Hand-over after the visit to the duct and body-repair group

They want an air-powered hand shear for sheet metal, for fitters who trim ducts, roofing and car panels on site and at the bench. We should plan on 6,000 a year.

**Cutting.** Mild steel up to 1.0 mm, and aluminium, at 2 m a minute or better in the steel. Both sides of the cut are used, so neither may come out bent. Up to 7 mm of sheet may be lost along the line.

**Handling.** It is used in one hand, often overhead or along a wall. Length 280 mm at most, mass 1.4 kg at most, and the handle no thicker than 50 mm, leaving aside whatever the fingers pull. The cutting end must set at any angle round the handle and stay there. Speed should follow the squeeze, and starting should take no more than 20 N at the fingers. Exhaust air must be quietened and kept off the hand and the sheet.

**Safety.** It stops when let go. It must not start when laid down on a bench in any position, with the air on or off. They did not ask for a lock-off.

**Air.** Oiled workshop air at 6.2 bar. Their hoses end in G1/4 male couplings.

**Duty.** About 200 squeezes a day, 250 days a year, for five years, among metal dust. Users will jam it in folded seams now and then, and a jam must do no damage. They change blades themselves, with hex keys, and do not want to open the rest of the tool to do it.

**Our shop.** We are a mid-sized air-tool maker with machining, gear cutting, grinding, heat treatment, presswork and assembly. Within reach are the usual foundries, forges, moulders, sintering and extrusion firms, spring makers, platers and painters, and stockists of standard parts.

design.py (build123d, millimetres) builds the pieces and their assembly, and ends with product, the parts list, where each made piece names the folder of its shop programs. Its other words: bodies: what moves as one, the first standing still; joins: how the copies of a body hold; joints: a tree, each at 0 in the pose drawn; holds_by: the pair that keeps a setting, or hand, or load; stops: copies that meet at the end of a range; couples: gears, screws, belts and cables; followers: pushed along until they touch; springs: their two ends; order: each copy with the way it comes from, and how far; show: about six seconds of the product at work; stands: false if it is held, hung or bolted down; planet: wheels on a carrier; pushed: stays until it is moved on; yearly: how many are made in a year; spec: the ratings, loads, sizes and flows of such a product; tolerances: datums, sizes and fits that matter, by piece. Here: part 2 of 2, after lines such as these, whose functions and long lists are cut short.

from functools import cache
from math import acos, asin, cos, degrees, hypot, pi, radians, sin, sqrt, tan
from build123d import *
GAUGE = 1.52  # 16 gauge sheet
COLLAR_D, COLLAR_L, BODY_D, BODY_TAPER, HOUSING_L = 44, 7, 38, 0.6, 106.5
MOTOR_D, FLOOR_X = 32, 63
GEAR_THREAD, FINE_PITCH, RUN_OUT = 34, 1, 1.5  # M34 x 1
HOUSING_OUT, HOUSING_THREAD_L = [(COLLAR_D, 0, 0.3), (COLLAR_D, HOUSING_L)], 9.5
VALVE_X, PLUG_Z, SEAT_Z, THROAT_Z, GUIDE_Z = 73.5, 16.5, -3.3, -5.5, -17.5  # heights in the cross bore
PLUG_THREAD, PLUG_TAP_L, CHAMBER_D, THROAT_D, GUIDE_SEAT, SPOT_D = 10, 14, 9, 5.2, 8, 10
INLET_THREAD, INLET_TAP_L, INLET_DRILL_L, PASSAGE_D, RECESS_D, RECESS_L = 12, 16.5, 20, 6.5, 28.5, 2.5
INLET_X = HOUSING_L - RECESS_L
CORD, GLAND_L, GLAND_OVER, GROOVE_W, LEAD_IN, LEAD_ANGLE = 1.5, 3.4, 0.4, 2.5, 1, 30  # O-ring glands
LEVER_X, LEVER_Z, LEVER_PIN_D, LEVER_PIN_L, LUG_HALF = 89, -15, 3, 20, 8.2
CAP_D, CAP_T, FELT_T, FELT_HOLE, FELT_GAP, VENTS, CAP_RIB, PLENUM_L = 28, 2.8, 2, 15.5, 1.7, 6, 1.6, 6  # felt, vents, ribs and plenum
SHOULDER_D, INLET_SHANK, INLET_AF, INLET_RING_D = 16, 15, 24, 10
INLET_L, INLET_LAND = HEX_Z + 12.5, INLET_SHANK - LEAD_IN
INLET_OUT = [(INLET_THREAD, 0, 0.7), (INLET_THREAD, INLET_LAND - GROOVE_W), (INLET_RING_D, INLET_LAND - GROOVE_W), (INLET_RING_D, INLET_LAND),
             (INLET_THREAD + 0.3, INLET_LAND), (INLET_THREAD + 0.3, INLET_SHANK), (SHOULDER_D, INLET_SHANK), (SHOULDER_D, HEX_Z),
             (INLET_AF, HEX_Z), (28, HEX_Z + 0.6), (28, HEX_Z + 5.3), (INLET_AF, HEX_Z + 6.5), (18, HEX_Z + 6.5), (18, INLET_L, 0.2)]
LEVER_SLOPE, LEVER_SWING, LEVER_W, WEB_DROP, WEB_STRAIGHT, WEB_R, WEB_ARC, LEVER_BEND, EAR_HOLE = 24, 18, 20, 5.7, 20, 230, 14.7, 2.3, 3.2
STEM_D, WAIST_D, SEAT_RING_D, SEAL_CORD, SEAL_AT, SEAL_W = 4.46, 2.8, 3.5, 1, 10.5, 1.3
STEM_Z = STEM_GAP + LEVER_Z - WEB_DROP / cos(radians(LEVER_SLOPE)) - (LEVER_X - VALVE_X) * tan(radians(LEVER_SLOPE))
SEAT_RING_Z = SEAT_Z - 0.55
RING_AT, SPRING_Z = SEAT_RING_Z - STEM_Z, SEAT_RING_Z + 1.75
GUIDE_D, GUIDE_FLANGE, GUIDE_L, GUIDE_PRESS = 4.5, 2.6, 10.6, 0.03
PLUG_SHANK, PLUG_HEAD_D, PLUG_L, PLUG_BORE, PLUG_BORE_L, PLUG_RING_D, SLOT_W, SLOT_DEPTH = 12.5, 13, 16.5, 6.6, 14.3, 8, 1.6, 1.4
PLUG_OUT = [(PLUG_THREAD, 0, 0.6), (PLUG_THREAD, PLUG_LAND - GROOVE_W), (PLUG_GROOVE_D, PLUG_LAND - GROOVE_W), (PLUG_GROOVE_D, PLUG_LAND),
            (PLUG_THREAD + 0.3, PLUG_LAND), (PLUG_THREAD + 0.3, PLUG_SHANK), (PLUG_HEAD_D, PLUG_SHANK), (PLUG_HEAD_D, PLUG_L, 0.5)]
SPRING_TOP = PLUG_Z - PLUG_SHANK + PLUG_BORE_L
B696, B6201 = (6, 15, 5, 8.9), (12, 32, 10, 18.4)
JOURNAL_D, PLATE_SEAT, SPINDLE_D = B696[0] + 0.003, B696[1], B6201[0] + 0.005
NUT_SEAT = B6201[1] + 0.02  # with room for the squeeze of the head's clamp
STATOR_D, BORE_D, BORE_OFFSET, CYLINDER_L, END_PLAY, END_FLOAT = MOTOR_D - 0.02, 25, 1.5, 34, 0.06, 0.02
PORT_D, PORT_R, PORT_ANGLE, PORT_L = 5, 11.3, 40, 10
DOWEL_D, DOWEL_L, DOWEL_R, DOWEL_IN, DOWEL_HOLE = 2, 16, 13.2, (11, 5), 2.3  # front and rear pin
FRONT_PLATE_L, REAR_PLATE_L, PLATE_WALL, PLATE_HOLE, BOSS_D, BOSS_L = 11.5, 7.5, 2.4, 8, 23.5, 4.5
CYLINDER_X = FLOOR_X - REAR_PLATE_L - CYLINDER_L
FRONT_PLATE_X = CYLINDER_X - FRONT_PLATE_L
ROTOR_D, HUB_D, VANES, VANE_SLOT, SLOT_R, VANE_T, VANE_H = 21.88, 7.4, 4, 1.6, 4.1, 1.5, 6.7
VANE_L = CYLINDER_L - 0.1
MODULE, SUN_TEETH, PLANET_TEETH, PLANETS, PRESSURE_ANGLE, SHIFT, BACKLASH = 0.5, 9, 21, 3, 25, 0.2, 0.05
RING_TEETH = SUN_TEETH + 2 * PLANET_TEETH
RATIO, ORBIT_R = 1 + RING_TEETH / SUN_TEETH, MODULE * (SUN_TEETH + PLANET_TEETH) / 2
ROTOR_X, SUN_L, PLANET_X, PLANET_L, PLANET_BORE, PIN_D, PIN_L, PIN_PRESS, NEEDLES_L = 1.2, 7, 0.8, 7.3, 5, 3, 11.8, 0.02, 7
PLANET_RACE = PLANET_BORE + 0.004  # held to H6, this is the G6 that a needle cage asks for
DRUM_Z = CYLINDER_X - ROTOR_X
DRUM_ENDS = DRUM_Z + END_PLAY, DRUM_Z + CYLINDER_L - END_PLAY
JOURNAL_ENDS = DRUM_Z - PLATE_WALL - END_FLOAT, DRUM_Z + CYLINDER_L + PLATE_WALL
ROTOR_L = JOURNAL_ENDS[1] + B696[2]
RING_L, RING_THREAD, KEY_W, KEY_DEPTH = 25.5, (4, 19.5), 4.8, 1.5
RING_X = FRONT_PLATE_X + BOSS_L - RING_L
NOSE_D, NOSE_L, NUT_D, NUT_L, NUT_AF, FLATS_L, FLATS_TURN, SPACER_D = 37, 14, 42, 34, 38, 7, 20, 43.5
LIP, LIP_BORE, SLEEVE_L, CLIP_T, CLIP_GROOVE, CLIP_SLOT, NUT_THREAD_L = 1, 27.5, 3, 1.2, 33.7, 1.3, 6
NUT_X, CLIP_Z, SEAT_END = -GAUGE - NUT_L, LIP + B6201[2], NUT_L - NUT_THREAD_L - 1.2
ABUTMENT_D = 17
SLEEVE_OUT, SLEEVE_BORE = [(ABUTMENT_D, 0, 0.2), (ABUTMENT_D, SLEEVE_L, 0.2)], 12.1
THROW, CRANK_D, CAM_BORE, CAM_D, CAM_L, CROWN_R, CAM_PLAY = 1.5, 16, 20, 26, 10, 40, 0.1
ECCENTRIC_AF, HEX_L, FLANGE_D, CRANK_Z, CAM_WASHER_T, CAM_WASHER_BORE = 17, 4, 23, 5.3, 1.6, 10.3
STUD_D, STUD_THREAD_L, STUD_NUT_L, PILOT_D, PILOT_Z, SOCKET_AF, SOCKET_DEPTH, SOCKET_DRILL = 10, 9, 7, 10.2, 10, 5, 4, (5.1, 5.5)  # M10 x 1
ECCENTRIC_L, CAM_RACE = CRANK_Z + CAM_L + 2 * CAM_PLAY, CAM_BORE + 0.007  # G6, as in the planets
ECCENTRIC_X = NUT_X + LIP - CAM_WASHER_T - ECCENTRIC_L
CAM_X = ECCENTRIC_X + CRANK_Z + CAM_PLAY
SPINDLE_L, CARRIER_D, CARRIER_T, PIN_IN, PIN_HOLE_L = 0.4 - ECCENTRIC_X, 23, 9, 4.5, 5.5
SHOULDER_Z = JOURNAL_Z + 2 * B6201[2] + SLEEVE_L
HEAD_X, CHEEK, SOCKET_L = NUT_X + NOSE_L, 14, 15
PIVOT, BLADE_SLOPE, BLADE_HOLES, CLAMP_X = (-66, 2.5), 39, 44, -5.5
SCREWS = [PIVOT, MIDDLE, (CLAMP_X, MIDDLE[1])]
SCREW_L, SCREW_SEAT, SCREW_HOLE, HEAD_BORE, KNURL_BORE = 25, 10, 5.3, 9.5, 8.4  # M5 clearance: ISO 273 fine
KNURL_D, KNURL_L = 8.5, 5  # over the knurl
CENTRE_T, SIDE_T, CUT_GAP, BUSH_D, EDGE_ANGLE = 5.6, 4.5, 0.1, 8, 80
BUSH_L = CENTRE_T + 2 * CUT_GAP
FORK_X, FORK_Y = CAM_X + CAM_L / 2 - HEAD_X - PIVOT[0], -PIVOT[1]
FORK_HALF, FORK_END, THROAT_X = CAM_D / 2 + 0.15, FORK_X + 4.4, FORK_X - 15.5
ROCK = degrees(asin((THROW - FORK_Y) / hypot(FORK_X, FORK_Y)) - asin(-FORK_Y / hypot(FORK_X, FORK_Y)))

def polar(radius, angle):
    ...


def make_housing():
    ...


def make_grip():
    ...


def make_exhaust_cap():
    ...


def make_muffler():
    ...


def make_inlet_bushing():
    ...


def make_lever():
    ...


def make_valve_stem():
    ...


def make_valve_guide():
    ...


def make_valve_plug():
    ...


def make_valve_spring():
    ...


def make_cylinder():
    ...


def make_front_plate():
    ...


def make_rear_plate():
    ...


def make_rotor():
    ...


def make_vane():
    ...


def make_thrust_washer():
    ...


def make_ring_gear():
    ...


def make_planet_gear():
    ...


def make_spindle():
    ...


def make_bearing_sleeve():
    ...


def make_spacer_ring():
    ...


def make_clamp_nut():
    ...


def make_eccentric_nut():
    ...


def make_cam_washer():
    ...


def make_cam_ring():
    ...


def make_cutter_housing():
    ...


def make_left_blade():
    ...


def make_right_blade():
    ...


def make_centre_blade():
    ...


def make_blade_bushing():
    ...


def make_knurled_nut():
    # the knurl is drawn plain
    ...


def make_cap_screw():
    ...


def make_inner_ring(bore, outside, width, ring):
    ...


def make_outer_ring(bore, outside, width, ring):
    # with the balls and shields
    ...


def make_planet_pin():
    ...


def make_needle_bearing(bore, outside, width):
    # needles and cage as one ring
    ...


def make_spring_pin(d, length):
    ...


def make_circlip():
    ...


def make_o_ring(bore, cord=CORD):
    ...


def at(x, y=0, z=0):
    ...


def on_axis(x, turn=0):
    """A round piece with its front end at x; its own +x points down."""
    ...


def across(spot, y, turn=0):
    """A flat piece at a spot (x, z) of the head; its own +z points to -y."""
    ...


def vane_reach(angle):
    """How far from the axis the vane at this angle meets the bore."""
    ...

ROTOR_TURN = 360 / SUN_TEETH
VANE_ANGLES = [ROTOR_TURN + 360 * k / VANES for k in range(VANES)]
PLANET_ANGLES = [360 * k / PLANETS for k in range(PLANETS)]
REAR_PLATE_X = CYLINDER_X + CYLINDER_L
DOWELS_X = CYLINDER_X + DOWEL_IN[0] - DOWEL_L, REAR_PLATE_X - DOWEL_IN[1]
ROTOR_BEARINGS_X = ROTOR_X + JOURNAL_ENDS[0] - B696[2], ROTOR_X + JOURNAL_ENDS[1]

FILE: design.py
SPINDLE_BEARINGS_X = NUT_X + LIP, NUT_X + CLIP_Z + SLEEVE_L

if __name__ == "__main__":
    vane, planet, planet_pin, bushing = make_vane(), make_planet_gear(), make_planet_pin(), make_blade_bushing()
    screw, nut, needles = make_cap_screw(), make_knurled_nut(), make_needle_bearing(PIN_D, PLANET_BORE, NEEDLES_L)
    assembly = Compound(children=[
        Pos(at(0)) * make_housing(),  # Housing-1

        Pos(at(0)) * make_grip(),  # Grip-1
        on_axis(INLET_X) * make_muffler(),  # Muffler-1
        on_axis(HOUSING_L + FELT_GAP, 30) * make_exhaust_cap(),  # Exhaust cap-1
        on_axis(INLET_X - INLET_SHANK) * make_inlet_bushing(),  # Inlet bushing-1
        on_axis(INLET_X - LEAD_IN - GROOVE_W / 2) * make_o_ring(INLET_RING_D),  # Inlet O-ring-1
        Pos(at(LEVER_X, 0, LEVER_Z)) * Rot(0, -LEVER_SLOPE, 0) * make_lever(),  # Lever-1
        Pos(at(LEVER_X, -LEVER_PIN_L / 2, LEVER_Z)) * Rot(-90, 0, 0) * make_spring_pin(LEVER_PIN_D, LEVER_PIN_L),  # Lever pin-1
        Pos(at(VALVE_X, 0, GUIDE_Z - GUIDE_FLANGE)) * make_valve_guide(),  # Valve guide-1
        Pos(at(VALVE_X, 0, STEM_Z)) * make_valve_stem(),  # Valve stem-1
        Pos(at(VALVE_X, 0, STEM_Z + SEAL_AT)) * make_o_ring(WAIST_D, SEAL_CORD),  # Stem O-ring-1
        Pos(at(VALVE_X, 0, SEAT_RING_Z)) * make_o_ring(SEAT_RING_D),  # Seat O-ring-1
        Pos(at(VALVE_X, 0, SPRING_Z)) * make_valve_spring(),  # Valve spring-1

        Pos(at(VALVE_X, 0, PLUG_Z - PLUG_SHANK)) * make_valve_plug(),  # Valve plug-1
        Pos(at(VALVE_X, 0, PLUG_Z - LEAD_IN - GROOVE_W / 2)) * make_o_ring(PLUG_RING_D),  # Plug O-ring-1
        on_axis(REAR_PLATE_X, PORT_ANGLE) * make_rear_plate(),  # Rear plate-1
        *[on_axis(x, PORT_ANGLE) * Pos(DOWEL_R, 0) * make_spring_pin(DOWEL_D, DOWEL_L) for x in DOWELS_X],  # Locating pin
        on_axis(CYLINDER_X, PORT_ANGLE) * make_cylinder(),  # Cylinder-1
        on_axis(FRONT_PLATE_X, PORT_ANGLE) * make_front_plate(),  # Front plate-1
        on_axis(ROTOR_X, ROTOR_TURN) * make_rotor(),  # Rotor-1
        *[on_axis(CYLINDER_X + CYLINDER_L / 2, a) * Plane((vane_reach(a), -VANE_T / 2, 0), (0, 0, 1), (0, 1, 0)).location * vane for a in VANE_ANGLES],  # Vane
        *[on_axis(x) * make_inner_ring(*B696) for x in ROTOR_BEARINGS_X],  # Rotor bearing inner ring
        *[on_axis(x) * make_outer_ring(*B696) for x in ROTOR_BEARINGS_X],  # Rotor bearing outer ring
        on_axis(FRONT_PLATE_X - GAUGE) * make_thrust_washer(),  # Thrust washer-1
        on_axis(RING_X) * make_ring_gear(),  # Ring gear-1
        *[on_axis(PLANET_X, a) * Pos(ORBIT_R, 0) * planet for a in PLANET_ANGLES],  # Planet gear
        *[on_axis(PLANET_X, a) * Pos(ORBIT_R, 0) * needles for a in PLANET_ANGLES],  # Needle bearing
        *[on_axis(ECCENTRIC_X + SPINDLE_L - PIN_IN, a) * Pos(ORBIT_R, 0) * planet_pin for a in PLANET_ANGLES],  # Planet pin
        on_axis(ECCENTRIC_X) * make_spindle(),  # Spindle-1
        *[on_axis(x) * make_inner_ring(*B6201) for x in SPINDLE_BEARINGS_X],  # Spindle bearing inner ring
        *[on_axis(x) * make_outer_ring(*B6201) for x in SPINDLE_BEARINGS_X],  # Spindle bearing outer ring
        on_axis(NUT_X + CLIP_Z) * make_bearing_sleeve(),  # Bearing sleeve-1
        on_axis(NUT_X + CLIP_Z) * make_circlip(),  # Circlip-1
        on_axis(-GAUGE) * make_spacer_ring(),  # Spacer ring-1
        on_axis(NUT_X, FLATS_TURN) * make_clamp_nut(),  # Clamp nut-1
        on_axis(ECCENTRIC_X + ECCENTRIC_L) * make_cam_washer(),  # Cam washer-1
        on_axis(ECCENTRIC_X) * Pos(THROW, 0) * make_eccentric_nut(),  # Eccentric nut-1
        on_axis(CAM_X) * Pos(THROW, 0) * make_needle_bearing(CRANK_D, CAM_BORE, CAM_L),  # Cam needle bearing-1
        on_axis(CAM_X) * Pos(THROW, 0) * make_cam_ring(),  # Cam ring-1
        Pos(at(HEAD_X)) * make_cutter_housing(),  # Cutter housing-1
        across(PIVOT, -BUSH_L / 2, -BLADE_SLOPE) * make_left_blade(),  # Left blade-1
        across(PIVOT, BUSH_L / 2, -BLADE_SLOPE) * make_right_blade(),  # Right blade-1
        across(PIVOT, 0, -ROCK) * make_centre_blade(),  # Centre blade-1
        *[across(spot, BUSH_L / 2) * bushing for spot in SCREWS[:2]],  # Blade bushing
        *[across(spot, -SCREW_SEAT) * screw for spot in SCREWS],  # Cap screw, thread lock
        *[across(spot, SCREW_SEAT + KNURL_L) * nut for spot in SCREWS],  # Knurled nut
    ])


def made(folder, material, finish, *threads):
    return {"folder": folder, "material": material, "finish": finish, **({"threads": list(threads)} if threads else {})}


def thread(male, d, start, end, pitch=FINE_PITCH):
    ends = [[0, 0, p] if isinstance(p, (int, float)) else p for p in (start, end)]
    return {"male": male, "d": d, "pitch": pitch, "from": ends[0], "to": ends[1]}


def fit(d, z, size, x=0, ra=0.8, **more):
    return {"at": [x - d / 2, 0, z], "size": size, "ra": ra, **more}


def shoulder(d, z, place=0.01):
    return {"at": [-d / 2, 0, z], "place": place}


def held(datum, *features):
    return {"general": "ISO 2768-mK", "datums": [datum, features[0]["at"]], "features": list(features)}


def copies(name, count):
    return [f"{name}-{k + 1}" for k in range(count)]


def put(way, travel, *names):
    return {"put": list(names), "from": way, "travel": travel}


def bearing(name, k):
    return f"{name} bearing inner ring-{k}", f"{name} bearing outer ring-{k}"


FRONT, REAR, NEAR, FAR, ABOVE, BELOW = [-1, 0, 0], [1, 0, 0], [0, -1, 0], [0, 1, 0], [0, 0, 1], [0, 0, -1]
UNDER_SLOT = [-sin(radians(BLADE_SLOPE)), 0, -cos(radians(BLADE_SLOPE))]
STEM_LIFT, AIR_BAR, MOTOR_TORQUE, CUT_NEWTONS, CUT_ARM = 4.4, 6.2, 430, 1750, 29  # torque in N mm, at stall; the cut is in 1.2 mm steel
SPRING_PIN = {"material": "spring steel", "finish": "blackened steel", "flexible": True}
product = {
    "name": "Pneumatic sheet metal shear",
    "yearly": 6000,
    "stands": False,
    "pieces": {
        "Housing": made("housing", "aluminium A380", "black paint", thread(False, GEAR_THREAD, 0, [HOUSING_THREAD_L, 0, 0]),
                        thread(False, INLET_THREAD, [INLET_X - GLAND_L, 0, 0], [INLET_X - INLET_TAP_L, 0, 0]),
                        thread(False, PLUG_THREAD, [VALVE_X, 0, PLUG_Z - GLAND_L], [VALVE_X, 0, PLUG_Z - PLUG_TAP_L])),
        "Grip": made("grip", "TPU", "#cc302e plastic"),
        "Muffler": made("muffler", "felt", "dark grey felt"),
        "Exhaust cap": made("exhaust_cap", "PA6-GF30", "black plastic"),
        "Inlet bushing": made("inlet_bushing", "free-cutting steel 11SMnPb30", "blackened steel", thread(True, INLET_THREAD, 0, INLET_OUT[1][1])),
        "Lever": made("lever", "steel C45", "blackened steel"),
        "Valve stem": made("valve_stem", "free-cutting steel 11SMnPb30", "blackened steel"),
        "Valve guide": made("valve_guide", "brass C360", "brass"),
        "Valve spring": made("valve_spring", "spring steel", "steel"),
        "Valve plug": made("valve_plug", "free-cutting steel 11SMnPb30", "blackened steel", thread(True, PLUG_THREAD, 0, PLUG_OUT[1][1])),
        "Rear plate": made("rear_plate", "steel C45", "steel"),
        "Cylinder": made("cylinder", "alloy steel 42CrMo4", "steel"),
        "Front plate": made("front_plate", "steel C45", "steel"),
        "Rotor": made("rotor", "case-hardening steel 16MnCr5", "steel"),
        "Vane": made("vane", "phenolic laminate", "#8a5a2b plastic"),
        "Thrust washer": made("thrust_washer", "spring steel", "steel"),
        "Planet gear": made("planet_gear", "case-hardening steel 16MnCr5", "steel"),
        # The ring gear and the spindle are cut from bar that comes quenched and tempered
        "Ring gear": made("ring_gear", "alloy steel 42CrMo4", "steel", thread(True, GEAR_THREAD, *RING_THREAD)),
        "Spindle": made("spindle", "alloy steel 42CrMo4", "steel", thread(True, STUD_D, 0, STUD_THREAD_L)),
        "Bearing sleeve": made("bearing_sleeve", "free-cutting steel 11SMnPb30", "steel"),
        "Spacer ring": made("spacer_ring", "aluminium 5052-H32", "#e0584e anodised aluminium"),
        "Clamp nut": made("clamp_nut", "free-cutting steel 11SMnPb30", "blackened steel", thread(False, GEAR_THREAD, NUT_L, NUT_L - NUT_THREAD_L)),
        "Eccentric nut": made("eccentric_nut", "case-hardening steel 16MnCr5", "steel", thread(False, STUD_D, [-THROW, 0, 0], [-THROW, 0, STUD_NUT_L])),
        "Cam washer": made("cam_washer", "bearing steel 100Cr6", "steel"),
        "Cam ring": made("cam_ring", "bearing steel 100Cr6", "ground steel"),
        "Cutter housing": made("cutter_housing", "aluminium A380", "polished aluminium"),
        "Left blade": made("left_blade", "tool steel O1", "ground steel"),
        "Right blade": made("right_blade", "tool steel O1", "ground steel"),
        "Centre blade": made("centre_blade", "tool steel O1", "ground steel"),
        "Blade bushing": made("blade_bushing", "bearing steel 100Cr6", "steel"),
        "Knurled nut": made("knurled_nut", "cold-heading steel C10C", "blackened steel"),
        "Cap screw, thread lock": {"bought": f"ISO4762 M5x{SCREW_L}", "finish": "blackened steel"},  # class 12.9, tightened to 4 N m
        "Lever pin": {"bought": "slotted spring pin ISO 8752 3 x 20, heavy duty, 6.32 kN", "grams": 0.66, **SPRING_PIN},
        "Locating pin": {"bought": "slotted spring pin ISO 8752 2 x 16, heavy duty, 2.82 kN", "grams": 0.24, **SPRING_PIN},
        "Planet pin": {"bought": "needle roller 3 x 11.8 G2 (0 to -0.002), DIN 5402", "material": "bearing steel, 60 HRC", "finish": "ground steel", "grams": 0.65},
        "Needle bearing": {"bought": "needle roller bearing, rollers and cage K 3x5x7 TN, 1.5 kN", "material": "bearing steel", "finish": "steel", "grams": 0.3},
        "Cam needle bearing": {"bought": "needle roller bearing, rollers and cage K 16x20x10, 7.6 kN", "material": "bearing steel", "finish": "steel", "grams": 5.7},
        "Circlip": {"bought": "bore circlip DIN 472 32 x 1.2, groove 33.7 x 1.3", "material": "spring steel", "finish": "blackened steel", "grams": 2.28},
        **{f"{name} O-ring": {"bought": f"ORING {bore}x{cord}", "material": "rubber NBR"} for name, bore, cord in
           (("Inlet", INLET_RING_D, CORD), ("Plug", PLUG_RING_D, CORD), ("Seat", SEAT_RING_D, CORD), ("Stem", WAIST_D, SEAL_CORD))},
        **{f"{name} bearing {ring} ring": {"bought": f"BEARING {size}"} for name, size in (("Rotor", 696), ("Spindle", 6201)) for ring in ("inner", "outer")},
    },
    "bodies": {
        "frame": ["Housing-1"],
        "lever": ["Lever-1"],
        "stem": ["Valve stem-1", "Seat O-ring-1", "Stem O-ring-1"],
        "rotor": ["Rotor-1", *copies("Rotor bearing inner ring", 2)],
        **{f"vane {k + 1}": [name] for k, name in enumerate(copies("Vane", VANES))},
        "spindle": ["Spindle-1", *copies("Planet pin", PLANETS), *copies("Spindle bearing inner ring", 2), "Bearing sleeve-1", "Cam washer-1", "Eccentric nut-1"],
        **{f"planet {k}": [f"Planet gear-{k}", f"Needle bearing-{k}"] for k in range(1, PLANETS + 1)},
        "cam ring": ["Cam ring-1", "Cam needle bearing-1"],
        "blade": ["Centre blade-1"],
    },
    "joins": [
        ["Grip-1", "Housing-1", "press"], ["Lever pin-1", "Housing-1", "press"], ["Valve guide-1", "Housing-1", "press"],
        ["Locating pin-1", "Front plate-1", "press"], ["Locating pin-2", "Rear plate-1", "press"],
        *[[name, "Rotor-1", "press"] for name in copies("Rotor bearing inner ring", 2)],
        *[[name, "Spindle-1", "press"] for name in copies("Planet pin", PLANETS) + copies("Spindle bearing inner ring", 2)],
        ["Cutter housing-1", "Clamp nut-1", "clamp"], ["Circlip-1", "Clamp nut-1", "snap"],
        *[[name, "Cutter housing-1", "press"] for name in copies("Knurled nut", 3)],
    ],
    "joints": [
        {"name": "lever", "type": "hinge", "on": "frame", "moves": "lever", "at": at(LEVER_X, 0, LEVER_Z), "axis": FAR, "range": [0, LEVER_SWING], "holds_by": "hand"},
        {"name": "valve", "type": "slide", "on": "frame", "moves": "stem", "at": at(VALVE_X), "axis": ABOVE, "range": [0, STEM_LIFT]},
        {"name": "motor", "type": "hinge", "on": "frame", "moves": "rotor", "at": at(CYLINDER_X), "axis": FRONT},
        *[{"name": f"vane {k + 1}", "type": "slide", "on": "rotor", "moves": f"vane {k + 1}", "at": at(CYLINDER_X + CYLINDER_L / 2),
           "axis": [0, *polar(1, a - 90)], "range": [BORE_D / 2 - BORE_OFFSET - 0.05 - vane_reach(a), BORE_D / 2 + BORE_OFFSET - vane_reach(a)],
           "holds_by": "load"} for k, a in enumerate(VANE_ANGLES)],
        {"name": "spindle", "type": "hinge", "on": "frame", "moves": "spindle", "at": at(NUT_X), "axis": FRONT},
        *[{"name": f"planet {k + 1}", "type": "hinge", "on": "spindle", "moves": f"planet {k + 1}", "at": at(PLANET_X, *polar(ORBIT_R, a - 90)), "axis": FRONT}
          for k, a in enumerate(PLANET_ANGLES)],
        {"name": "cam ring", "type": "hinge", "on": "spindle", "moves": "cam ring", "at": at(CAM_X, 0, -THROW), "axis": FRONT},
        {"name": "blade", "type": "hinge", "on": "frame", "moves": "blade", "at": at(HEAD_X + PIVOT[0], 0, PIVOT[1]), "axis": NEAR,
         "range": [-0.1, 2 * ROCK + 0.1]},  # the eccentric's throw and the fork's play end it
    ],
    "stops": [{"joint": "lever", "at": 0, "between": ["Lever-1", "Housing-1"]}, {"joint": "lever", "at": LEVER_SWING, "between": ["Lever-1", "Grip-1"]}],
    "couples": [
        {"follows": "spindle", "drive": "motor", "ratio": 1 / RATIO, "between": ["Planet gear-1", "Rotor-1"], "planet": True},
        *[{"follows": f"planet {k + 1}", "drive": "motor", "ratio": -RING_TEETH / PLANET_TEETH / RATIO, "between": [name, "Rotor-1"], "planet": True}
          for k, name in enumerate(copies("Planet gear", PLANETS))],
    ],
    "followers": [
        {"joint": "valve", "between": ["Valve stem-1", "Lever-1"], "toward": -1},
        # No spring: air under the vanes, and then their speed, hold them on the bore
        *[{"joint": f"vane {k + 1}", "between": [name, "Cylinder-1"], "toward": 1} for k, name in enumerate(copies("Vane", VANES))],
        {"joint": "blade", "between": ["Centre blade-1", "Cam ring-1"], "pushed": True},
    ],
    "springs": [{"copy": "Valve spring-1", "from": ["stem", at(VALVE_X, 0, SPRING_Z)], "to": ["frame", at(VALVE_X, 0, SPRING_TOP)]}],
    "order": [
        {"put": ["Housing-1"]},
        put(REAR, 110, "Grip-1"), put(BELOW, 15, "Valve guide-1"),
        {"group": "valve", "steps": [{"put": ["Valve stem-1"]}, put(BELOW, 25, "Seat O-ring-1"), put(BELOW, 15, "Stem O-ring-1")]},
        put(ABOVE, 55, "@valve"), put(ABOVE, 30, "Valve spring-1"),
        {"group": "plug", "steps": [{"put": ["Valve plug-1"]}, put(BELOW, 15, "Plug O-ring-1")]},
        put(ABOVE, 22, "@plug"),
        {"group": "inlet", "steps": [{"put": ["Inlet bushing-1"]}, put(FRONT, 25, "Exhaust cap-1"), put(FRONT, 25, "Muffler-1"), put(FRONT, 20, "Inlet O-ring-1")]},
        put(REAR, 25, "@inlet"), put(BELOW, 20, "Lever-1"), put(FAR, 35, "Lever pin-1"),
        {"group": "front plate", "steps": [{"put": ["Front plate-1"]}, put(REAR, 10, "Locating pin-1")]},
        {"group": "motor", "steps": [
            {"put": ["Rear plate-1"]}, put(REAR, 15, "Locating pin-2"), put(REAR, 10, *bearing("Rotor", 2)), put(FRONT, 15, "Rotor-1"),
            put(FRONT, 60, "Cylinder-1"), put(FRONT, 60, *copies("Vane", VANES)), put(FRONT, 35, "@front plate"), put(FRONT, 25, *bearing("Rotor", 1))]},
        # A peg in the front plate's pin hole turns the motor until its rear pin drops into the funnel.
        # The ring gear, with thread lock and 30 N m, clamps the ground plates and cylinder on the housing's fine-turned floor.
        put(FRONT, 70, "@motor"), put(FRONT, 20, "Ring gear-1"), put(FRONT, 25, "Thrust washer-1"), put(FRONT, 15, "Spacer ring-1"),
        {"group": "carrier", "steps": [
            {"put": ["Spindle-1"]}, put(REAR, 10, *copies("Planet pin", PLANETS)), put(FRONT, 45, *bearing("Spindle", 2)), put(FRONT, 35, "Bearing sleeve-1")]},
        {"group": "eccentric", "steps": [{"put": ["Eccentric nut-1"]}, put(REAR, 12, "Cam needle bearing-1"), put(REAR, 12, "Cam ring-1")]},
        # The front bearing's inner ring is backed through the lip while the spindle is pressed in; the eccentric nut gets thread lock and 15 N m
        {"group": "nose", "steps": [
            {"put": ["Clamp nut-1"]}, put(REAR, 35, *bearing("Spindle", 1)), put(REAR, 25, "Circlip-1"), put(REAR, 55, "@carrier"),
            put(FRONT, 20, "Cam washer-1"), put(FRONT, 20, "@eccentric"),
            put(REAR, 10, *copies("Needle bearing", PLANETS)), put(REAR, 10, *copies("Planet gear", PLANETS))]},
        put(FRONT, 25, "@nose"),
        {"group": "centre blade", "steps": [{"put": ["Centre blade-1"]}, put(NEAR, 10, "Blade bushing-1")]},  # with molybdenum disulphide grease
        # The head lies on its far cheek and takes the blades one by one; a drift lines up the holes for each screw
        {"group": "head", "steps": [
            {"put": ["Cutter housing-1"]}, put(FAR, 10, *copies("Knurled nut", 3)),
            *[put(UNDER_SLOT, 60, name) for name in ("Right blade-1", "@centre blade", "Blade bushing-2", "Left blade-1")],
            put(NEAR, 30, *copies("Cap screw, thread lock", 3))]},
        put(FRONT, 30, "@head"),  # the screws stay loose until the head is on and turned as wanted
    ],
    "tolerances": {
        "Housing": held([FLOOR_X, 0, PORT_R], {"at": [CYLINDER_X, 0, MOTOR_D / 2], "size": "H7", "ra": 0.8}, {"at": [0, 0, COLLAR_D / 2 - 2], "place": 0.05},
                        fit(GUIDE_SEAT, GUIDE_Z + 2, "H7", VALVE_X)),
        "Valve guide": held([-SPOT_D / 2 + 0.6, 0, GUIDE_FLANGE], fit(GUIDE_SEAT + GUIDE_PRESS, GUIDE_FLANGE + 2, "js7"), fit(GUIDE_D, 5, "H7")),
        "Valve stem": held([-3, 0, RING_AT + CORD / 2], fit(STEM_D, 7, "js8")),
        "Cylinder": held([DOWEL_R - MOTOR_D + 4, 0, 0], fit(STATOR_D, 3, "js6"), fit(BORE_D, 3, "H6", -BORE_OFFSET, 0.4, position=0.02), shoulder(MOTOR_D - 2, CYLINDER_L)),
        "Rotor": held([HUB_D / 2 - 0.2, 0, JOURNAL_ENDS[1]], fit(JOURNAL_D, ROTOR_L - 2, "js5"), fit(JOURNAL_D, JOURNAL_ENDS[0] - 2, "js5", position=0.01),
                      {"at": [*polar(ROTOR_D / 2, 45), DRUM_Z + 5], "size": "h6", "position": 0.01},
                      shoulder(HUB_D + 0.4, DRUM_ENDS[0]), shoulder(HUB_D + 0.4, DRUM_ENDS[1]), shoulder(HUB_D - 0.4, JOURNAL_ENDS[0])),
        "Vane": {"general": "ISO 2768-fK", "datums": [[0, -2, 0], [-VANE_L / 2, -2, VANE_T / 2]],
                 "features": [{"at": [0, -2, VANE_T], "place": 0.05}, {"at": [VANE_L / 2, -2, VANE_T / 2], "place": 0.05}]},

        "Rear plate": held([-DOWEL_R, 0, 0], fit(STATOR_D, 4, "js6"), fit(PLATE_SEAT, REAR_PLATE_L - 2, "H6", position=0.02),
                           shoulder(PLATE_SEAT - 2, PLATE_WALL), shoulder(2 * DOWEL_R, REAR_PLATE_L, 0.02)),
        "Front plate": held([-DOWEL_R, 0, FRONT_PLATE_L], fit(STATOR_D, FRONT_PLATE_L - 3, "js6"), fit(PLATE_SEAT, 5, "H6", position=0.02),
                            shoulder(PLATE_SEAT - 2, FRONT_PLATE_L - PLATE_WALL), shoulder(2 * DOWEL_R, BOSS_L, 0.05), shoulder(BOSS_D - 4, 0, 0.05)),
        "Ring gear": held([-MOTOR_D / 2 + 1, 0, RING_L], fit(STATOR_D, RING_L - 2, "js7"), fit(STATOR_D, 2.5, "js7", position=0.03), shoulder(MOTOR_D - 2, KEY_DEPTH, 0.1)),
        "Planet gear": held([-PLANET_BORE / 2 - 1, 0, 0], fit(PLANET_RACE, 3, "H6", ra=0.2), shoulder(PLANET_BORE + 2, PLANET_L, 0.05)),
        "Spindle": held([SPINDLE_D / 2 + 1, 0, SHOULDER_Z], fit(SPINDLE_D, SHOULDER_Z - 4, "js6"), fit(PILOT_D - 0.02, PILOT_Z + 3, "js7"), shoulder(4, SPINDLE_L, 0.05),
                        *[{"at": [*polar(ORBIT_R, a), SPINDLE_L - 2], "size": "JS7", "position": 0.04} for a in PLANET_ANGLES]),
        "Bearing sleeve": held([-ABUTMENT_D / 2 + 1, 0, 0], fit(SLEEVE_BORE, 1, "H12", ra=3.2), shoulder(ABUTMENT_D - 2, SLEEVE_L, 0.05)),
        "Clamp nut": held([NUT_D / 2 - 2, 0, NUT_L], fit(NUT_SEAT, LIP + 4, "JS7"), fit(NOSE_D - 0.04, 5, "js8"), shoulder(NUT_SEAT - 2, LIP, 0.05)),
        "Eccentric nut": held([CRANK_D / 2 - 2, 0, ECCENTRIC_L], fit(CRANK_D, CRANK_Z + 5, "h5", ra=0.2), fit(PILOT_D, ECCENTRIC_L - 2, "H7", -THROW),
                              shoulder(FLANGE_D - 2, CRANK_Z, 0.03)),
        "Cam ring": held([-CAM_BORE / 2 - 1, 0, 0], fit(CAM_RACE, 5, "H6", ra=0.2), shoulder(CAM_BORE + 2, CAM_L, 0.03)),
        "Centre blade": held([10, 0, CENTRE_T / 2], fit(BUSH_D, 0, "H7"), *[{"at": [FORK_X, FORK_Y + way * FORK_HALF, 0], "place": 0.02} for way in (1, -1)]),
    },
    "spec": {
        "size": [250, None, None], "grams": 1100, "rpm": 17000, "mates": [["Inlet bushing-1", "G1/4"]],  # the motor's free speed
        "loads": [*[{"in": name, "bar": AIR_BAR} for name in ("Housing-1", "Cylinder-1", "Inlet bushing-1")],
                  {"joint": "blade", "newton_metres": CUT_NEWTONS * CUT_ARM / 1000}],
        "work": [{"drive": "lever", "by": "finger", "out": "valve", "travel": 4, "newtons": 18},  # the air on the seat, and the stem's seal
                 {"drive": "motor", "by": "fluid", "out": "blade", "newtons": CUT_NEWTONS * CUT_ARM, "rated": MOTOR_TORQUE}],
        # The air goes on through the motor, a side duct, the plenum, the felt and the cap's vents
        "flows": [{"of": "air", "bar": AIR_BAR, "in": at(INLET_X - INLET_SHANK + INLET_L - 3), "out": at(FLOOR_X + 2, 0, -PORT_R),
                   "open": {"lever": LEVER_SWING}, "shut": {"lever": 0}, "bore": 4}],
    },
    "show": [{"move": {"lever": LEVER_SWING}, "seconds": 0.8}, {"move": {"motor": 1440 * RATIO}, "seconds": 4.4, "steady": True},
             {"move": {"lever": 0}, "seconds": 0.8}],
}
